We need a water-ski tow pylon for owners of small motorboats: a post on the boat's floor that carries the ski rope above the engine. Low tow points drag the rope over the engine cover. Reckon on one skier pulling 2,000 N, anywhere within 45 degrees of dead astern. The rope is 8 mm with a loop in its end. It should be at least 1.0 m over the floor, and it mustn't chafe as the skier swings. The whole thing has to stay under 1.3 m tall to fit below a mooring cover. We expect to sell 2,000 a year, for fresh and salt water.

Owners fit it themselves, with a drill and hand tools. There's a clear patch of floor 180 mm across for the foot. Our drilling template gives five 5/16 in through-bolts on a 122 mm circle, and nothing but those bolts may go below the floor there. Boats also have sound floor or deck on both sides aft of the post, 700 to 900 mm from it and anywhere from floor level to 300 mm higher. You can use that too. Fixings there go through 16.5 mm holes for M16, in decks 12 to 25 mm thick.

When nobody is skiing, the pylon must come out without tools, and what stays behind can't stand more than 40 mm above the floor or deck. One person carries it to the car, so keep the whole set under 10 kg.

**Design reasoning**

**What the rope does to a tall post**

The rope's height sets the problem. I put the middle of the rope's groove 1,113 mm over the floor and the top of the post at 1,143 mm. The rope can ride up the groove to about 1,123 mm, so I size for that.

A plain post bolted to the floor would see 2,000 N × 1,089 mm = 2,180 N·m at its foot. A 60 × 5 mm stainless tube would reach 198 MPa, almost its yield, and weigh about 7 kg. The worst floor bolt would carry some 14 kN (4M/nD). That is too much for a boat's floor.

One brace aft fixes the straight pull only. At 45 degrees the sideways 1,414 N still bends the post at the floor, to 570 MPa in the tube I choose below. So there are two braces, running to the sound deck on each side.

**Two braces, 55 degrees each side**

With the braces 45 degrees each side of astern, one of them would go slack at the edge of the rope's sweep, and its joints would rattle. At 55 degrees both stay in compression through the whole sweep, for 6% more force.

The lug pins sit at 972 mm, well under the rope, and 42 mm from the post's axis. I limit the braces to 30 degrees or more off plumb. At that limit a brace's line meets the post's axis at 1,045 mm, and the post tips about its seat at 34 mm:

- Horizontal force: 2,000 × 1,089 / 1,011 = 2,155 N.
- Worst brace, with the rope 35 degrees off astern: 2,155 / (sin 30° × sin 110°) = 4,600 N.
- Uplift on the post, rope astern: 2,155 / (cos 55° × tan 30°) = 6,500 N, or 1,300 N a floor bolt.

The braces try to lift the post out of the floor. A post dropped into a plain cup would come straight out.

**The post and its material**

The post bends most at the lugs: 2,000 N × 151 mm = 302 N·m. A 35 × 4 mm tube has a section modulus of 2,720 mm³, so it sees 111 MPa. Welded 6061 aluminium yields at about 110 MPa beside its welds, which is just where this peak lies. Stainless 316 yields at 205 MPa even when annealed, and it suits salt water, so all the metal I make is 316. The post tube weighs 3.2 kg.

The lugs are 8 mm plate, flared to a 29 mm root. Bending and compression there add up to 97 MPa.

**A foot that holds uplift and leaves little behind**

The post screws into a blind M20 socket. Nine turns free it. The socket's face is 34 mm over the floor.

Nothing may go below the floor, yet the uplift shouldn't hang on a weld. So the 6 mm floor plate has its centre pressed up 8 mm, and the socket's 40 mm flange bears beneath it, 1 mm clear of the floor. The weld on top holds the two together. A flat plate machined from thick stock would need far more metal and cutting. At 2,000 a year a small press tool is worth having.

A thread comes tight at one heading only, and the lugs must face aft. The lugs are therefore welded on with the stud screwed home in a master socket. The owner screws the post tight into the plate, turns both until the lugs face aft, and then drills the floor.

**Braces that fit many boats**

The brief's fixing points need 930 to 1,285 mm between pins. A 22 × 2.5 mm tube sliding in a 25 × 1.2 mm tube gives 835 to 1,425 mm, with 120 mm of overlap left at the longest. The play between them is 0.6 mm.

A clamp collar would have to hold 4,600 N by friction on wet, polished tube. A row of ready-made holes would give only steps. Since each boat is set up once, the owner drills the inner tube through two holes in the outer one and fits two M6 bolts. They pass the force in double shear, at 57 MPa (4,600 N over four 20 mm² sections). The outer tube's holes bear 160 MPa. The inner tube is drawn drilled for 1,065 mm, with the deck eyes 595 mm from the post, which is closer than the 700 mm or more they will have in a boat.

At 1,425 mm to a fixing at floor level, a brace carries 3,200 N. Taking the weaker tube's stiffness over the whole length, it buckles at π² × 193,000 × 6,370 / 1,425² = 5,970 N.

Turned forks close the tube ends. Each hinges on an 8 mm ball-detent ring pin, which comes out with a pull on its ring. At the deck, the lower forks hinge on turned eyes with M16 shanks and 65 mm washers.

**A head that turns with the rope**

A loop on a fixed steel groove would rub at every swing. Here it sits on a nylon spool that turns on an 18 mm spindle. The bore has 0.3 mm of play, as nylon swells in water. The cap seats on the spindle's end and not on the spool, so 1 mm of end play remains however tight the cap is. The 42 mm rims of cap and flange stand 9.5 mm proud of the spool's 23 mm waist and keep the rope on.

The spindle is pressed 0.03 mm tight into a honed seat in the post and secured by a 6 mm spring pin. That keeps welding heat away from the journal.

**Making 2,000 a year**

- Tubes are sawn and drilled in jigs, in stock sizes.
- Socket, stud, spindle, cap, forks and deck eyes are turned. The forks are then slotted and the eyes milled flat.
- Lugs, deck washers and the plate's blank are laser-cut. The plate's holes are made after pressing.
- The spool is turned from nylon rod, which leaves no seam under the rope.
- Joints are TIG-welded, and the socket is tapped after welding.
- Ring pins, spring pin, lock bolts, nuts and the wide washers under the deck are bought in stainless.

**Order of assembly**

1. Weld the socket into the plate.
2. Weld the stud into the post, screw it into the master socket and weld on the lugs. Weld the forks to their tubes. Polish.
3. Press in the spindle, drive the spring pin, drop on the spool and screw down the cap with thread adhesive.
4. In the boat, find the plate's heading with the post screwed tight, then bolt down the plate and the deck eyes. Slide the inner tubes into the outer ones and pin the braces to the lugs and the eyes. Press the post forward to take up the pins' play, then drill and bolt the braces.

**Check against the brief**

- *2,000 N within 45 degrees of astern:* to be tested. Post, lugs, tubes and lock bolts hold by the sums above. In 5 mm sheet the floor plate would see an estimated 185 MPa at the edge of a bolt hole, against 205. That is too little margin for the part that keeps the post from tearing out among the crew, so the plate is pressed from 6 mm sheet: 185 × (5/6)² = 128 MPa, for 0.14 kg more.
- *Rope at 1.0 m or more:* met, 1.10 m at its lowest.
- *Under 1.3 m tall:* met, 1,143 mm.
- *No chafe:* the spool turns freely; rope wear is to be tested.
- *Foot:* met. The plate is 152 mm across, with five 8.5 mm holes on 122 mm, and only the bolts go below the floor.
- *Deck fixing points:* met, 835 to 1,425 mm against 930 to 1,285 needed.
- *M16 in 12 to 25 mm decks:* met. Washers, a 25 mm deck and the nut take 46.5 mm of the 47 mm shank.
- *Out without tools:* four ring pins and nine turns. Whether a hand can start the thread after a season is to be tested.
- *40 mm left behind:* met, 34 mm at the socket and 28.5 mm at the deck eyes.
- *Under 10 kg:* met by estimate, 9.0 kg from the drawn volumes, with steel at 8.0 g/cm³.
- *Fitting with a drill and hand tools:* met. The owner drills five holes in the floor, two in the decks and four through the inner tubes; the rest is bolts and nuts.
- *Fresh and salt water:* nylon suits both, and so does 316 where it can drain and dry. It can pit where salt water stands, as in the open socket. The bought spring pin is 301, which resists salt less well, so a 316 pin must replace it. A season in salt is to be tested.

Weak spots that remain: the floor needs through-bolts with wide washers, as lag screws won't hold the uplift; the fitting instructions must say so. The blind socket holds water when the post is out. It needs a plug that stands no more than 6 mm proud, which isn't in the model yet. Moving to another boat may mean new holes in the inner tubes. The ring pins keep 0.3 mm of play. The lug welds' fatigue life, which I put at about 200,000 full pulls, needs a test before release.

design.py (build123d, millimetres) builds the pieces and their assembly, and ends with product, the parts list, where each made piece names the folder of its shop programs. Its other words: bodies: what moves as one, the first standing still; joins: how the copies of a body hold; joints: a tree, each at 0 in the pose drawn; stops: copies that meet at the end of a range; order: each copy with the way it comes from, and how far; show: about six seconds of the product at work; stands: false if it is held, hung or bolted down; mounted: what a wall, door or bench holds; carries: the load of its use; yearly: how many are made in a year; spec: the ratings, loads, sizes and flows of such a product.

FILE: design.py
"""Braced water-ski tow pylon with a swivel head."""
from math import acos, cos, degrees, radians, sin

from build123d import *


HEIGHT = 1143                                   # over the plate's underside
EDGE = 1                                        # chamfer on turned ends
SLIP = 0.3                                      # play of spigots in their bores
DRAIN = 5                                       # drains and vents the welded tubes

# Floor plate and socket
PLATE_D, PLATE_T = 152, 6
BOSS_H, BOSS_TOP_D, BOSS_FOOT_D, BOSS_R = 8, 48, 76, 10
BOLT_COUNT, BOLT_CIRCLE = 5, 122
BOLT_HOLE = 8.5                                 # for the owner's 5/16 in through-bolts with wide washers under the floor; lag screws won't hold the uplift
SOCKET_TOP = 34                                 # its face, on which the post seats
SOCKET_FLANGE, SOCKET_LIFT = 40, 1              # bears under the raised centre, and stays clear of the floor
SOCKET_TAP, SOCKET_DRILL = 26, 30               # blind, so that no water reaches the floor
BASE_THREAD, BASE_PITCH = 20, 2.5               # M20, greased against galling

# Post
POST_D = 35
POST_WALL = 4
SEAT_D, SEAT_L = 28, 47                         # honed for the head's shank
STUD_COLLAR, STUD_SPIGOT, STUD_L = 8, 20, 22
STUD_PLAY = 1                                   # for the scatter of the raw bore; the welding jig centres the stud
LUG_DROP, LUG_REACH = 171, 42                   # its pin under the top, and from the post's axis
LUG_R, LUG_FLARE, LUG_T = 10, 10, 8             # its edges flare toward the post

# Head
RIM_D, RIM_R, RIM_SLOPE = 42, 3, 3
FLANGE_H, JOURNAL_H, CAP_H, CAP_CROWN = 13, 34, 12, 3.5
SPOOL_D, WAIST_D, SPOOL_LIP = 33, 23, 3
JOURNAL_D, SHANK_L = 18, 45
SHANK_TIGHT, SHANK_LEAD = 0.03, 3               # pressed into the post over a tapered end
SPOOL_BORE, END_PLAY = 18.3, 1                  # room for the nylon to swell
CAP_THREAD, CAP_PITCH, CAP_STUD = 10, 1.5, 15   # M10, with medium-strength thread adhesive
CAP_KEY, CAP_KEY_L = 6, 5                       # socket for an ISO 2936 hex key
CAP_PILOT, CAP_PILOT_L = 6.1, 7                 # its drilled hole, with room for the broach's chips
CAP_TAP, CAP_DRILL = 18, 23                     # depths in the spindle
CROSS_D, CROSS_BORE, CROSS_SLIT, CROSS_DROP = 6, 3.6, 0.8, 17       # ISO 8752 spring pin

# Braces; lengths count from the hinge pins
SPREAD = 55                                     # each side of the boat's centreline
BRACE_L, OUTER_L = 1065, 745                    # as set, and to the outer tube's mouth; a brace is set 30 degrees or more off plumb
OUTER_D, INNER_D = 25, 22
OUTER_WALL, INNER_WALL, INNER_L = 1.2, 2.5, 800
FORK_NOSE, FORK_L, FORK_EDGE = 8, 20, 2
SLOT_W, SLOT_L, FORK_SPIGOT = 9, 14, 15

# Brace lock. The installer sets a brace to any length from 835 to 1425, drills the inner tube through the outer one's holes
# and bolts the two together. Here the inner tube comes drilled for the length as set
LOCK_THREAD, LOCK_LEAD, LOCK_L = 6, 1, 35       # ISO 7380 M6 cross bolts, fitted in the boat
LOCK_HEAD_D, LOCK_HEAD_H, LOCK_KEY = 10.5, 3.3, 4
LOCK_NUT_AF, LOCK_NUT_HEX, LOCK_NUT_H = 10, 5.2, 7      # ISO 7040 nylon-insert nuts
LOCK_HOLE, LOCK_PLACES = 6.2, (25, 85)          # from the outer tube's mouth, in reach of a deburring tool

# Detent ring pins
PIN_D, PIN_HOLE, PIN_L, PIN_GRIP = 8, 8.3, 33, 26.6
PIN_HEAD_D, PIN_HEAD_L, PIN_EYE = 11, 7, 3.5
BALL_D, BALL_PROUD, BALL_POCKET = 4, 1.1, 6.5   # a spring in the pocket presses the ball out
RING_D, RING_WIRE = 22, 1.5

# Deck eyes
EYE_D, EYE_NECK, EYE_COLLAR = 22, 12.5, 2.5
EYE_SHANK = 47                                  # takes a full nut under a 1 in deck, or a 3/4 in one with a backing plate
DECK_THREAD, DECK_PITCH, DECK_PLAIN = 16, 2, 5  # M16, plain under the head, for a 16.5 hole
DECK_TIP = 1.5                                  # chamfer
WASHER_D, WASHER_T, WASHER_HOLE = 65, 2.5, 16.5
NUT_Z, NUT_AF, NUT_HEX, NUT_H = 19, 24, 12, 16  # DIN 985 nylon-insert nut, bearing face up
FLAT_D, FLAT_HOLE, FLAT_T = 50, 17, 3           # ISO 7093 wide washer under the deck

POST_Z = SOCKET_TOP + STUD_COLLAR
CAP_Z = HEIGHT - CAP_H
SPOOL_Z = CAP_Z - JOURNAL_H
HEAD_Z = SPOOL_Z - FLANGE_H
LUG_Z = HEIGHT - LUG_DROP
LUG_L = LUG_REACH - POST_D / 2
LUG_ROOT = 2 * (LUG_R + LUG_L * sin(radians(LUG_FLARE))) / cos(radians(LUG_FLARE))
POST_L = HEAD_Z - POST_Z
SPINDLE_H = FLANGE_H + JOURNAL_H
SPOOL_H = JOURNAL_H - END_PLAY
PLATE_HOLE = POST_D + SLIP
SHANK_D = SEAT_D + SHANK_TIGHT
PLUG_D = POST_D - 2 * POST_WALL - STUD_PLAY
EYE_CENTRE = EYE_COLLAR + EYE_NECK
EYE_Z = EYE_SHANK + EYE_CENTRE
WASHER_Z = NUT_Z + FLAT_T
SLOPE = degrees(acos((LUG_Z - EYE_Z) / BRACE_L))
BOLTS = PolarLocations(BOLT_CIRCLE / 2, BOLT_COUNT, start_angle=90).locations
OUTER_HOLES = [place - OUTER_L for place in LOCK_PLACES]
INNER_HOLES = [BRACE_L + z for z in OUTER_HOLES]
UP, DOWN = (Align.CENTER, Align.CENTER, Align.MIN), (Align.CENTER, Align.CENTER, Align.MAX)


def relief(d, pitch):
    """Diameter and width of the groove in which a thread ends."""
    return d - 1.4 * pitch, 2 * pitch


def stud_outline(d, pitch, length):
    """Half outline of a threaded stud under z = 0, from its tip to its root."""
    root, width = relief(d, pitch)
    return [(0, -length), (root / 2, -length), (d / 2, (d - root) / 2 - length), (d / 2, -width), (root / 2, -width), (root / 2, 0)]


def end_edge(part, end):
    """The rim of the lowest (0) or highest (-1) flat face."""
    return part.faces().filter_by(Plane.XY).sort_by(Axis.Z)[end].outer_wire().edges()


def pressed_disc(d):
    """Sheet with the raised centre; its underside is z = 0."""
    with BuildPart() as disc:
        with BuildSketch(Plane.XZ):
            with BuildLine():
                low, high = PLATE_T / 2, PLATE_T / 2 + BOSS_H
                FilletPolyline((0, high), (BOSS_TOP_D / 2, high), (BOSS_FOOT_D / 2, low), (d / 2, low), radius=BOSS_R + PLATE_T / 2)
            trace(line_width=PLATE_T)
        revolve()
    return disc.part


def make_floor_plate():
    with BuildPart() as plate:
        add(pressed_disc(PLATE_D))
        Hole(PLATE_HOLE / 2)
        with Locations(BOLTS):
            Hole(BOLT_HOLE / 2)
    return plate.part


def make_socket():
    """The floor is z = 0."""
    with BuildPart() as socket:
        with Locations((0, 0, SOCKET_LIFT)):
            Cylinder(SOCKET_FLANGE / 2, BOSS_H - SOCKET_LIFT, align=UP)
            Cylinder(POST_D / 2, SOCKET_TOP - SOCKET_LIFT, align=UP)
        chamfer(end_edge(socket, 0), EDGE)
        chamfer(end_edge(socket, -1), EDGE / 2)
        with Locations((0, 0, SOCKET_TOP)):
            Hole(BASE_THREAD / 2, SOCKET_TAP)
            Hole((BASE_THREAD - BASE_PITCH) / 2, SOCKET_DRILL)
    return socket.part


def make_post_stud():
    with BuildPart() as stud:
        with BuildSketch(Plane.XZ):
            Polygon(*stud_outline(BASE_THREAD, BASE_PITCH, STUD_L), (0, 0), align=None)
        revolve()
        Cylinder(POST_D / 2, STUD_COLLAR, align=UP)
        Cylinder(PLUG_D / 2, STUD_COLLAR + STUD_SPIGOT, align=UP)
        chamfer(end_edge(stud, -1), EDGE)
        Hole(DRAIN / 2)
    return stud.part


def make_post():
    with BuildPart() as post:
        Cylinder(POST_D / 2, POST_L, align=UP)
        Hole(POST_D / 2 - POST_WALL)
        with Locations((0, 0, POST_L)):
            CounterSinkHole(SEAT_D / 2, (SEAT_D + EDGE) / 2, SEAT_L, counter_sink_angle=90)
        with Locations(Plane.XZ), Locations((0, POST_L - CROSS_DROP)):
            Hole(CROSS_D / 2)
    return post.part


def make_lug():
    with BuildPart() as lug:
        with BuildSketch():
            with BuildLine():
                root = Line((-LUG_L, -LUG_ROOT / 2), (-LUG_L, LUG_ROOT / 2))
                nose = CenterArc((0, 0), LUG_R, LUG_FLARE - 90, 180 - 2 * LUG_FLARE)
                Line(root @ 0, nose @ 0)
                Line(root @ 1, nose @ 1)
            make_face()
        extrude(amount=LUG_T / 2, both=True)
        Hole(PIN_HOLE / 2)
    return lug.part


def make_head_spindle():
    with BuildPart() as spindle:
        with BuildSketch(Plane.XZ) as flange:
            Polygon((0, 0), (POST_D / 2, 0), (RIM_D / 2, RIM_SLOPE), (RIM_D / 2, FLANGE_H - RIM_SLOPE), (SPOOL_D / 2, FLANGE_H), (0, FLANGE_H), align=None)
            fillet(flange.vertices().group_by(Axis.X)[-1], RIM_R)
        revolve()
        Cylinder(SHANK_D / 2, SHANK_L - SHANK_LEAD, align=DOWN)
        with Locations((0, 0, -SHANK_L)):
            Cone(SHANK_D / 2 - EDGE, SHANK_D / 2, SHANK_LEAD, align=UP)
        Cylinder(JOURNAL_D / 2, SPINDLE_H, align=UP)
        chamfer(end_edge(spindle, -1), EDGE / 2)
        with Locations((0, 0, SPINDLE_H)):
            Hole(CAP_THREAD / 2, CAP_TAP)
            Hole((CAP_THREAD - CAP_PITCH) / 2, CAP_DRILL)
        with Locations(Plane.XZ), Locations((0, -CROSS_DROP)):
            Hole(CROSS_D / 2)
    return spindle.part


def make_spool():
    with BuildPart() as spool:
        with BuildSketch(Plane.XZ) as half:
            with Locations((SPOOL_BORE / 2, 0)):
                Rectangle((SPOOL_D - SPOOL_BORE) / 2, SPOOL_H, align=Align.MIN)
            chamfer(half.vertices().group_by(Axis.X)[0], EDGE / 2)
            with Locations((SPOOL_D / 2, SPOOL_H / 2)):
                SlotOverall(SPOOL_H - 2 * SPOOL_LIP, SPOOL_D - WAIST_D, rotation=90, mode=Mode.SUBTRACT)
        revolve()
    return spool.part


def cap_blank():
    with BuildPart() as cap:
        with BuildSketch(Plane.XZ) as half:
            with BuildLine():
                Polyline((0, CAP_H), *stud_outline(CAP_THREAD, CAP_PITCH, CAP_STUD), (SPOOL_D / 2, 0), (RIM_D / 2, RIM_SLOPE), (RIM_D / 2, CAP_H - CAP_CROWN))
                TangentArc((0, CAP_H), (RIM_D / 2, CAP_H - CAP_CROWN), tangent=(1, 0))
            make_face()
            fillet(half.vertices().group_by(Axis.X)[-1], RIM_R)
        revolve()
    return cap.part


def make_cap():
    with BuildPart() as cap:
        add(cap_blank())
        with Locations((0, 0, CAP_H)):
            Hole(CAP_PILOT / 2, CAP_PILOT_L)
        with BuildSketch(Plane.XY.offset(CAP_H)):
            RegularPolygon(CAP_KEY / 2, 6, major_radius=False)
        extrude(amount=-CAP_KEY_L, mode=Mode.SUBTRACT)
    return cap.part


def fork(d, wall):
    """Brace end for a tube of d x wall; the pin's hole is the origin and the spigot points up."""
    with BuildPart() as end:
        with Locations((0, 0, -FORK_NOSE)):
            Cylinder(d / 2, FORK_NOSE + FORK_L, align=UP)
        Cylinder((d - SLIP) / 2 - wall, FORK_L + FORK_SPIGOT, align=UP)
        chamfer(end_edge(end, 0), FORK_EDGE)
        chamfer(end_edge(end, -1), EDGE)
        Box(2 * d, SLOT_W, 2 * SLOT_L, mode=Mode.SUBTRACT)
        Hole(DRAIN / 2)
        with Locations(Plane.XZ):
            Hole(PIN_HOLE / 2)
    return end.part


def make_upper_fork():
    return fork(OUTER_D, OUTER_WALL)


def make_lower_fork():
    return fork(INNER_D, INNER_WALL)


def brace_tube(d, wall, start, end, holes):
    """Tube along z with the lock bolts' holes along y."""
    with BuildPart() as tube:
        with BuildSketch(Plane.XY.offset(start)):
            Circle(d / 2)
            Circle(d / 2 - wall, mode=Mode.SUBTRACT)
        extrude(amount=end - start)
        with Locations(Plane.XZ), Locations([(0, z) for z in holes]):
            Hole(LOCK_HOLE / 2)
    return tube.part


def make_outer_tube():
    return brace_tube(OUTER_D, OUTER_WALL, -OUTER_L, -FORK_L, OUTER_HOLES)


def make_inner_tube():
    return brace_tube(INNER_D, INNER_WALL, FORK_L, INNER_L, INNER_HOLES)


def make_deck_eye():
    """The shoulder that bears on the deck washer is z = 0."""
    with BuildPart() as eye:
        with BuildSketch(Plane.XZ):
            with BuildLine():
                ball = CenterArc((0, EYE_CENTRE), EYE_D / 2, 0, 90)
                Polyline(ball @ 1, (0, 0), (EYE_D / 2, 0), ball @ 0)
            make_face()
        revolve()
        Cylinder(DECK_THREAD / 2, EYE_SHANK, align=DOWN)
        chamfer(end_edge(eye, 0), DECK_TIP)
        with Locations([(0, side * (LUG_T + EYE_D) / 2, EYE_COLLAR) for side in (1, -1)]):
            Box(EYE_D, EYE_D, EYE_Z, align=UP, mode=Mode.SUBTRACT)
        with Locations(Plane.XZ), Locations((0, EYE_CENTRE)):
            Hole(PIN_HOLE / 2)
    return eye.part


def ring(d, hole, height, slit=0):
    with BuildPart() as part:
        with BuildSketch():
            Circle(d / 2)
            Circle(hole / 2, mode=Mode.SUBTRACT)
            if slit:
                Rectangle(slit, d, align=(Align.CENTER, Align.MIN), mode=Mode.SUBTRACT)
        extrude(amount=height)
    return part.part


def make_deck_washer():
    return ring(WASHER_D, WASHER_HOLE, WASHER_T)


def make_flat_washer():
    return ring(FLAT_D, FLAT_HOLE, FLAT_T)


def make_spring_pin():
    return ring(CROSS_D, CROSS_BORE, POST_D, CROSS_SLIT)


def nylon_nut(d, af, hex_h, height):
    """The bearing face is z = 0, and the crown with the insert is on top."""
    with BuildPart() as nut:
        with BuildSketch():
            RegularPolygon(af / 2, 6, major_radius=False)
        extrude(amount=hex_h)
        with BuildSketch(Plane.XZ):
            Polygon((0, 0), (af / 2, 0), (af, hex_h / 2), (af / 2, hex_h), (0, hex_h), align=None)
        revolve(mode=Mode.INTERSECT)
        Cylinder((af - EDGE / 2) / 2, height, align=UP)
        fillet(end_edge(nut, -1), (height - hex_h) / 2)
        Hole(d / 2)
    return nut.part


def make_nut():
    return nylon_nut(DECK_THREAD, NUT_AF, NUT_HEX, NUT_H)


def make_lock_nut():
    return nylon_nut(LOCK_THREAD, LOCK_NUT_AF, LOCK_NUT_HEX, LOCK_NUT_H)


def make_lock_screw():
    with BuildPart() as screw:
        with BuildSketch(Plane.XZ):
            with BuildLine():
                body = Polyline((LOCK_KEY * 0.6, LOCK_HEAD_H), (0, LOCK_HEAD_H), (0, -LOCK_L), (LOCK_THREAD / 2, -LOCK_L), (LOCK_THREAD / 2, 0), (LOCK_HEAD_D / 2, 0), (LOCK_HEAD_D / 2, EDGE / 2))
                RadiusArc(body @ 0, body @ 1, LOCK_HEAD_D / 2)
            make_face()
        revolve()
        with BuildSketch(Plane.XY.offset(LOCK_HEAD_H)):
            RegularPolygon(LOCK_KEY / 2, 6, major_radius=False)
        extrude(amount=-LOCK_KEY / 2, mode=Mode.SUBTRACT)
    return screw.part


def make_detent_pin():
    with BuildPart() as pin:
        Cylinder(PIN_D / 2, PIN_L, align=DOWN)
        Cylinder(PIN_HEAD_D / 2, PIN_HEAD_L, align=UP)
        chamfer(end_edge(pin, 0) + end_edge(pin, -1), EDGE / 2)
        with Locations(Plane.XZ.offset(PIN_D / 2)), Locations((0, -PIN_GRIP)):
            Hole(BALL_D / 2, BALL_POCKET)
        with Locations(Plane.YZ), Locations((0, PIN_HEAD_L / 2)):
            Hole(PIN_EYE / 2)
    return pin.part


def make_pin_ball():
    """In the pin's frame, standing proud of its pocket."""
    with BuildPart() as ball:
        with Locations((0, (BALL_D - PIN_D) / 2 - BALL_PROUD, -PIN_GRIP)):
            Sphere(BALL_D / 2)
    return ball.part


def make_pin_ring():
    """In the pin's frame, through its eye."""
    with BuildPart() as loop:
        with Locations((0, (RING_D - RING_WIRE) / 2, PIN_HEAD_L / 2)):
            Torus(RING_D / 2, RING_WIRE / 2)
    return loop.part


# Frames of the right and the left brace: z runs up the brace, and +y is its outboard side.
BEARINGS = [Rot(0, 0, side * SPREAD - 90) for side in (1, -1)]
LUGS = [bearing * Pos(LUG_REACH, 0, LUG_Z) for bearing in BEARINGS]
HANDS = [Rot(0, 0, 0), Rot(0, 0, 180)]
OUTERS = [lug * Rot(0, -SLOPE, 0) * hand for lug, hand in zip(LUGS, HANDS)]
INNERS = [outer * Pos(0, 0, -BRACE_L) for outer in OUTERS]
FEET = [Pos(inner.position.X, inner.position.Y) * bearing for inner, bearing in zip(INNERS, BEARINGS)]
LOCKS = [outer * Pos(0, -OUTER_D / 2, z) * Rot(90, 0, 0) for outer in OUTERS for z in OUTER_HOLES]
LOCK_NUTS = [lock * Pos(0, 0, -OUTER_D) * Rot(180, 0, 0) for lock in LOCKS]
PINS = [lug * hand * Rot(90, 0, 0) * Pos(0, 0, OUTER_D / 2) for lug, hand in zip(LUGS, HANDS)]
PINS += [foot * Pos(0, 0, EYE_Z) * Rot(90, 0, 180) * Pos(0, 0, INNER_D / 2) for foot in FEET]

if __name__ == "__main__":
    assembly = Compound(children=[
        Pos(0, 0, 0) * make_floor_plate(),  # Floor plate-1
        Pos(0, 0, 0) * make_socket(),  # Socket-1
        Pos(0, 0, SOCKET_TOP) * make_post_stud(),  # Post stud-1
        Pos(0, 0, POST_Z) * make_post(),  # Post-1
        *[lug * Rot(90, 0, 0) * make_lug() for lug in LUGS],  # Lug
        Pos(0, 0, HEAD_Z) * make_head_spindle(),  # Head spindle-1
        Pos(0, POST_D / 2, HEAD_Z - CROSS_DROP) * Rot(90, 0, 0) * make_spring_pin(),  # Spring pin-1
        Pos(0, 0, SPOOL_Z) * make_spool(),  # Spool-1
        Pos(0, 0, CAP_Z) * make_cap(),  # Cap-1
        *[outer * Rot(0, 180, 0) * make_upper_fork() for outer in OUTERS],  # Upper fork
        *[outer * make_outer_tube() for outer in OUTERS],  # Outer tube
        *[inner * make_inner_tube() for inner in INNERS],  # Inner tube
        *[inner * make_lower_fork() for inner in INNERS],  # Lower fork
        *[lock * make_lock_screw() for lock in LOCKS],  # Lock screw
        *[nut * make_lock_nut() for nut in LOCK_NUTS],  # Lock nut
        *[pin * make_detent_pin() for pin in PINS],  # Detent pin
        *[pin * make_pin_ball() for pin in PINS],  # Pin ball
        *[pin * make_pin_ring() for pin in PINS],  # Pin ring
        *[foot * Pos(0, 0, EYE_SHANK) * make_deck_eye() for foot in FEET],  # Deck eye
        *[foot * Pos(0, 0, WASHER_Z) * make_deck_washer() for foot in FEET],  # Deck washer
        *[foot * Pos(0, 0, NUT_Z) * make_flat_washer() for foot in FEET],  # Flat washer
        *[foot * Pos(0, 0, NUT_Z) * Rot(180, 0, 0) * make_nut() for foot in FEET],  # Nut
    ])

STAINLESS, NYLON = "stainless steel 316", "PA6"
RING_PIN = "ball detent ring pin 8 x 25, stainless"
PULL, SWEEP = 2000, 45                          # newtons from one skier, and degrees each side of astern
PIN_OUT, POST_OUT, NUT_OUT = 40, 9 * 360, -10 * 360
LOCK_NUT_OUT = (LOCK_L - OUTER_D + PIN_OUT) / LOCK_LEAD * 360       # off its thread, and clear of the tube once the bolt is drawn
NUT_TIGHT = (EYE_SHANK - WASHER_Z - WASHER_T) / DECK_PITCH * 360
FOLDED, RAISED = -0.9 - SLOPE, 182.5 - SLOPE    # the outer tube meets the post, and the cap
SHUT, APART = FORK_L + FORK_SPIGOT + INNER_L - BRACE_L, OUTER_L + INNER_L - BRACE_L
FOOT_STACK = ["Deck washer", "Flat washer", "Nut"]


def made(folder, *threads):
    return {"folder": folder, "material": STAINLESS, "finish": "polished stainless steel", "threads": list(threads)}


def bought(name, material=STAINLESS, **more):
    return {"bought": name, "material": material, "finish": "stainless steel", **more}


def thread(male, d, pitch, start, end):
    return {"male": male, "d": d, "pitch": pitch, "from": [0, 0, start], "to": [0, 0, end]}


def way(place, *direction):
    return list((place * Pos(*direction)).position - place.position)


def joint(name, kind, on, moves, place, axis, **more):
    return {"name": name, "type": kind, "on": on, "moves": moves, "at": list(place.position), "axis": way(place, *axis), **more}


def put(names, direction=(0, 0, 1), travel=60):
    return {"put": names, "from": list(direction), "travel": travel}


def ring_pin(n):
    return [f"Detent pin-{n}", f"Pin ring-{n}", f"Pin ball-{n}"]


def both(**moves):
    return {f"{side} {name}": value for side in ("right", "left") for name, value in moves.items()}


def rope(angle):
    """The loop bears on the far side of the spool's waist."""
    place = Rot(0, 0, angle) * Pos(0, WAIST_D / 2, SPOOL_Z + SPOOL_H / 2)
    return {"on": "Spool-1", "newtons": PULL, "way": way(place, 0, -1, 0), "at": list(place.position)}


def all_locks(name, value):
    return {f"{name} {k + 1}": value for k in range(len(LOCKS))}


bodies = {"boat": [], "post": ["Post stud-1", "Post-1", "Lug-1", "Lug-2", "Head spindle-1", "Spring pin-1", "Cap-1"], "spool": ["Spool-1"]}
# The welds are TIG; each lug has a 4 mm fillet all round, left unground, and the others are blended. The beads are left out
# The lugs are welded with the stud screwed home in the jig's master socket, so every post comes tight at the same heading in a given plate.
# The installer turns the plate, with the post tight in it, before the floor is drilled.
joins = [["Socket-1", "Floor plate-1", "weld"], ["Post stud-1", "Post-1", "weld"],
         ["Head spindle-1", "Post-1", "press"],         # the press's nest keeps the two cross holes in line
         ["Cap-1", "Head spindle-1", "glue"],   # screwed in to 15 Nm, with adhesive on the thread
         ["Spring pin-1", "Head spindle-1", "press"], ["Spring pin-1", "Post-1", "press"]]      # the pin is 6.4 across when free
joints = [joint("unscrew", "screw", "boat", "post", Pos(0, 0, SOCKET_TOP), (0, 0, 1), pitch=BASE_PITCH, range=[0, POST_OUT], comes_out=True, after=both(detent=BALL_PROUD, release=PIN_OUT, swing=10)),
          joint("swivel", "hinge", "post", "spool", Pos(0, 0, SPOOL_Z), (0, 0, 1))]
stops = []

order = [put(["Floor plate-1"]), put(["Socket-1"], (0, 0, -1)),
         {"group": "post", "steps": [put(["Post-1"]), put(["Post stud-1"], (0, 0, -1)), put(["Lug-1"], way(LUGS[0], 1, 0, 0)), put(["Lug-2"], way(LUGS[1], 1, 0, 0)),
                                     put(["Head spindle-1"]), put(["Spring pin-1"], (0, -1, 0)), put(["Spool-1"]), put(["Cap-1"])]},
         put(["@post"])]

for n, side, lug, outer, inner, foot in zip((1, 2), ("right", "left"), LUGS, OUTERS, INNERS, FEET):
    locks, deck_pin = (2 * n - 1, 2 * n), n + 2
    unpinned = {f"{side} detent": BALL_PROUD, f"{side} release": PIN_OUT}
    unlocked = {**unpinned, **{f"lock nut {k}": LOCK_NUT_OUT for k in locks}, **{f"lock {k}": PIN_OUT for k in locks}}
    bodies |= {f"{side} outer": [f"Upper fork-{n}", f"Outer tube-{n}"],
               f"{side} inner": [f"Lower fork-{n}", f"Inner tube-{n}"],
               f"{side} nut": [f"{name}-{n}" for name in FOOT_STACK]}
    joins += [[f"Lug-{n}", "Post-1", "weld"], [f"Upper fork-{n}", f"Outer tube-{n}", "weld"], [f"Lower fork-{n}", f"Inner tube-{n}", "weld"],
              *[[f"{upper}-{n}", f"{lower}-{n}", "rests"] for upper, lower in zip(FOOT_STACK, FOOT_STACK[1:])]]
    # A pull on a ring cams the ball in; its spring pushes it out again
    for k, name, on in ((n, f"{side} upper", f"{side} outer"), (deck_pin, side, "boat")):
        bodies |= {f"{name} pin": ring_pin(k)[:2], f"{name} ball": ring_pin(k)[2:]}
        joints += [joint(f"{name} release", "slide", on, f"{name} pin", PINS[k - 1], (0, 0, 1), range=[0, PIN_OUT], comes_out=True, after={f"{name} detent": BALL_PROUD}),
                   joint(f"{name} detent", "slide", f"{name} pin", f"{name} ball", PINS[k - 1] * Pos(0, 0, -PIN_GRIP), (0, 1, 0), range=[0, BALL_PROUD], holds_by=[f"Pin ball-{k}", f"Detent pin-{k}"])]
    # The lock bolts work in double shear; their nuts are only snug, and hold by their nylon.
    for k in locks:
        bodies |= {f"screw {k}": [f"Lock screw-{k}"], f"nut {k}": [f"Lock nut-{k}"]}
        joints += [joint(f"lock {k}", "slide", f"{side} outer", f"screw {k}", LOCKS[k - 1], (0, 0, 1), range=[0, PIN_OUT], comes_out=True, after={f"lock nut {k}": LOCK_NUT_OUT}),
                   joint(f"lock nut {k}", "screw", f"screw {k}", f"nut {k}", LOCK_NUTS[k - 1], (0, 0, 1), pitch=LOCK_LEAD, range=[0, LOCK_NUT_OUT], comes_out=True)]
    joints += [
        # The lower fork also hinges on the deck pin, from plumb to level, to suit the deck's height; here the eye stays fixed in the boat
        joint(f"{side} swing", "hinge", "post", f"{side} outer", lug, (0, -1, 0), range=[FOLDED, RAISED], after={**unlocked, f"{side} telescope": SHUT}, holds_by=[f"Detent pin-{deck_pin}", f"Lower fork-{n}"]),
        joint(f"{side} telescope", "slide", f"{side} outer", f"{side} inner", inner, (0, 0, -1), range=[SHUT, APART], comes_out=True, after={**unlocked, f"{side} swing": 30}, holds_by=[f"Lock screw-{locks[0]}", f"Inner tube-{n}"]),
        # In the boat the deck lies between the deck washer and the flat washer; without it the washers ride on the nut
        joint(f"{side} clamp", "screw", "boat", f"{side} nut", foot, (0, 0, 1), pitch=DECK_PITCH, range=[NUT_OUT, NUT_TIGHT], comes_out=True, after=unpinned)]
    stops += [{"joint": f"{side} telescope", "at": SHUT, "between": [f"Inner tube-{n}", f"Upper fork-{n}"]},
              {"joint": f"{side} swing", "at": FOLDED, "between": [f"Outer tube-{n}", "Post-1"]},
              {"joint": f"{side} clamp", "at": NUT_TIGHT, "between": [f"Deck washer-{n}", f"Deck eye-{n}"]}]
    up, down = way(outer, 0, 0, 1), way(outer, 0, 0, -1)
    order += [{"group": f"{side} inner", "steps": [put([f"Inner tube-{n}"]), put([f"Lower fork-{n}"], down)]},
              {"group": f"{side} brace", "steps": [put([f"Outer tube-{n}"]), put([f"Upper fork-{n}"], up), put([f"@{side} inner"], down, 500),
                                                   put([f"Lock screw-{k}" for k in locks], way(outer, 0, -1, 0)), put([f"Lock nut-{k}" for k in locks], way(outer, 0, 1, 0))]},
              {"group": f"{side} foot", "steps": [put([f"Deck eye-{n}"]), *[put([f"{name}-{n}"], (0, 0, -1)) for name in FOOT_STACK]]},
              put([f"@{side} foot"]), put([f"@{side} brace"], way(foot, 1, 0, 1)),
              *[put(ring_pin(k), way(PINS[k - 1], 0, 0, 1)) for k in (n, deck_pin)]]

product = {
    "name": "Braced water-ski tow pylon",
    "yearly": 2000,
    "pieces": {
        "Floor plate": made("floor_plate"),
        "Socket": made("socket", thread(False, BASE_THREAD, BASE_PITCH, SOCKET_TOP - SOCKET_TAP, SOCKET_TOP)),
        "Post stud": made("post_stud", thread(True, BASE_THREAD, BASE_PITCH, -STUD_L, -2 * BASE_PITCH)),
        "Post": made("post"),
        "Lug": made("lug"),
        "Head spindle": made("head_spindle", thread(False, CAP_THREAD, CAP_PITCH, SPINDLE_H - CAP_TAP, SPINDLE_H)),
        "Spool": {"folder": "spool", "material": NYLON, "finish": "#dfe3ea plastic"},       # a UV-stabilised grade
        "Cap": made("cap", thread(True, CAP_THREAD, CAP_PITCH, -CAP_STUD, -2 * CAP_PITCH)),
        "Upper fork": made("upper_fork"),
        "Outer tube": made("outer_tube"),
        "Inner tube": made("inner_tube"),
        "Lower fork": made("lower_fork"),
        "Deck eye": made("deck_eye", thread(True, DECK_THREAD, DECK_PITCH, -EYE_SHANK, -DECK_PLAIN)),
        "Deck washer": made("deck_washer"),
        "Spring pin": bought("slotted spring pin ISO 8752 6 x 35, stainless", "stainless spring steel 301"),
        "Lock screw": bought("ISO7380 M6x35"),
        "Lock nut": bought("ISO7040 M6"),
        "Detent pin": bought(RING_PIN),         # cold-drawn, twice as strong as the annealed grade
        "Pin ball": bought(RING_PIN),
        "Pin ring": bought(RING_PIN),
        "Flat washer": bought("wide washer ISO 7093 M16, stainless"),
        "Nut": bought("nylon-insert nut DIN 985 M16, stainless", threads=[thread(False, DECK_THREAD, DECK_PITCH, 0, NUT_HEX)])},
    "bodies": bodies, "joins": joins, "joints": joints, "stops": stops, "order": order,
    "show": [{"move": {"swivel": 360}, "seconds": 1.4},
             {"move": both(detent=BALL_PROUD), "seconds": 0.2},
             {"move": both(release=PIN_OUT), "seconds": 0.5},
             {"move": both(swing=45), "seconds": 1.1},
             {"move": all_locks("lock nut", LOCK_NUT_OUT), "seconds": 0.5},
             {"move": all_locks("lock", PIN_OUT), "seconds": 0.4},
             {"move": both(telescope=SHUT), "seconds": 1},
             {"move": both(swing=-20), "seconds": 1.2}],
    "stands": False,
    "mounted": ["Floor plate-1", "Deck eye-1", "Deck eye-2"],
    "carries": [{"on": ["Spool-1"], "newtons": PULL, "way": [0, -1, 0]}],        # the rope bears on the waist only
    "spec": {"size": [None, None, HEIGHT], "mates": [["Floor plate-1", f"PCD {BOLT_CIRCLE}"], ["Deck eye-1", "M16"]],
             "loads": [rope(0), rope(90 - SPREAD), rope(SWEEP)]},
}
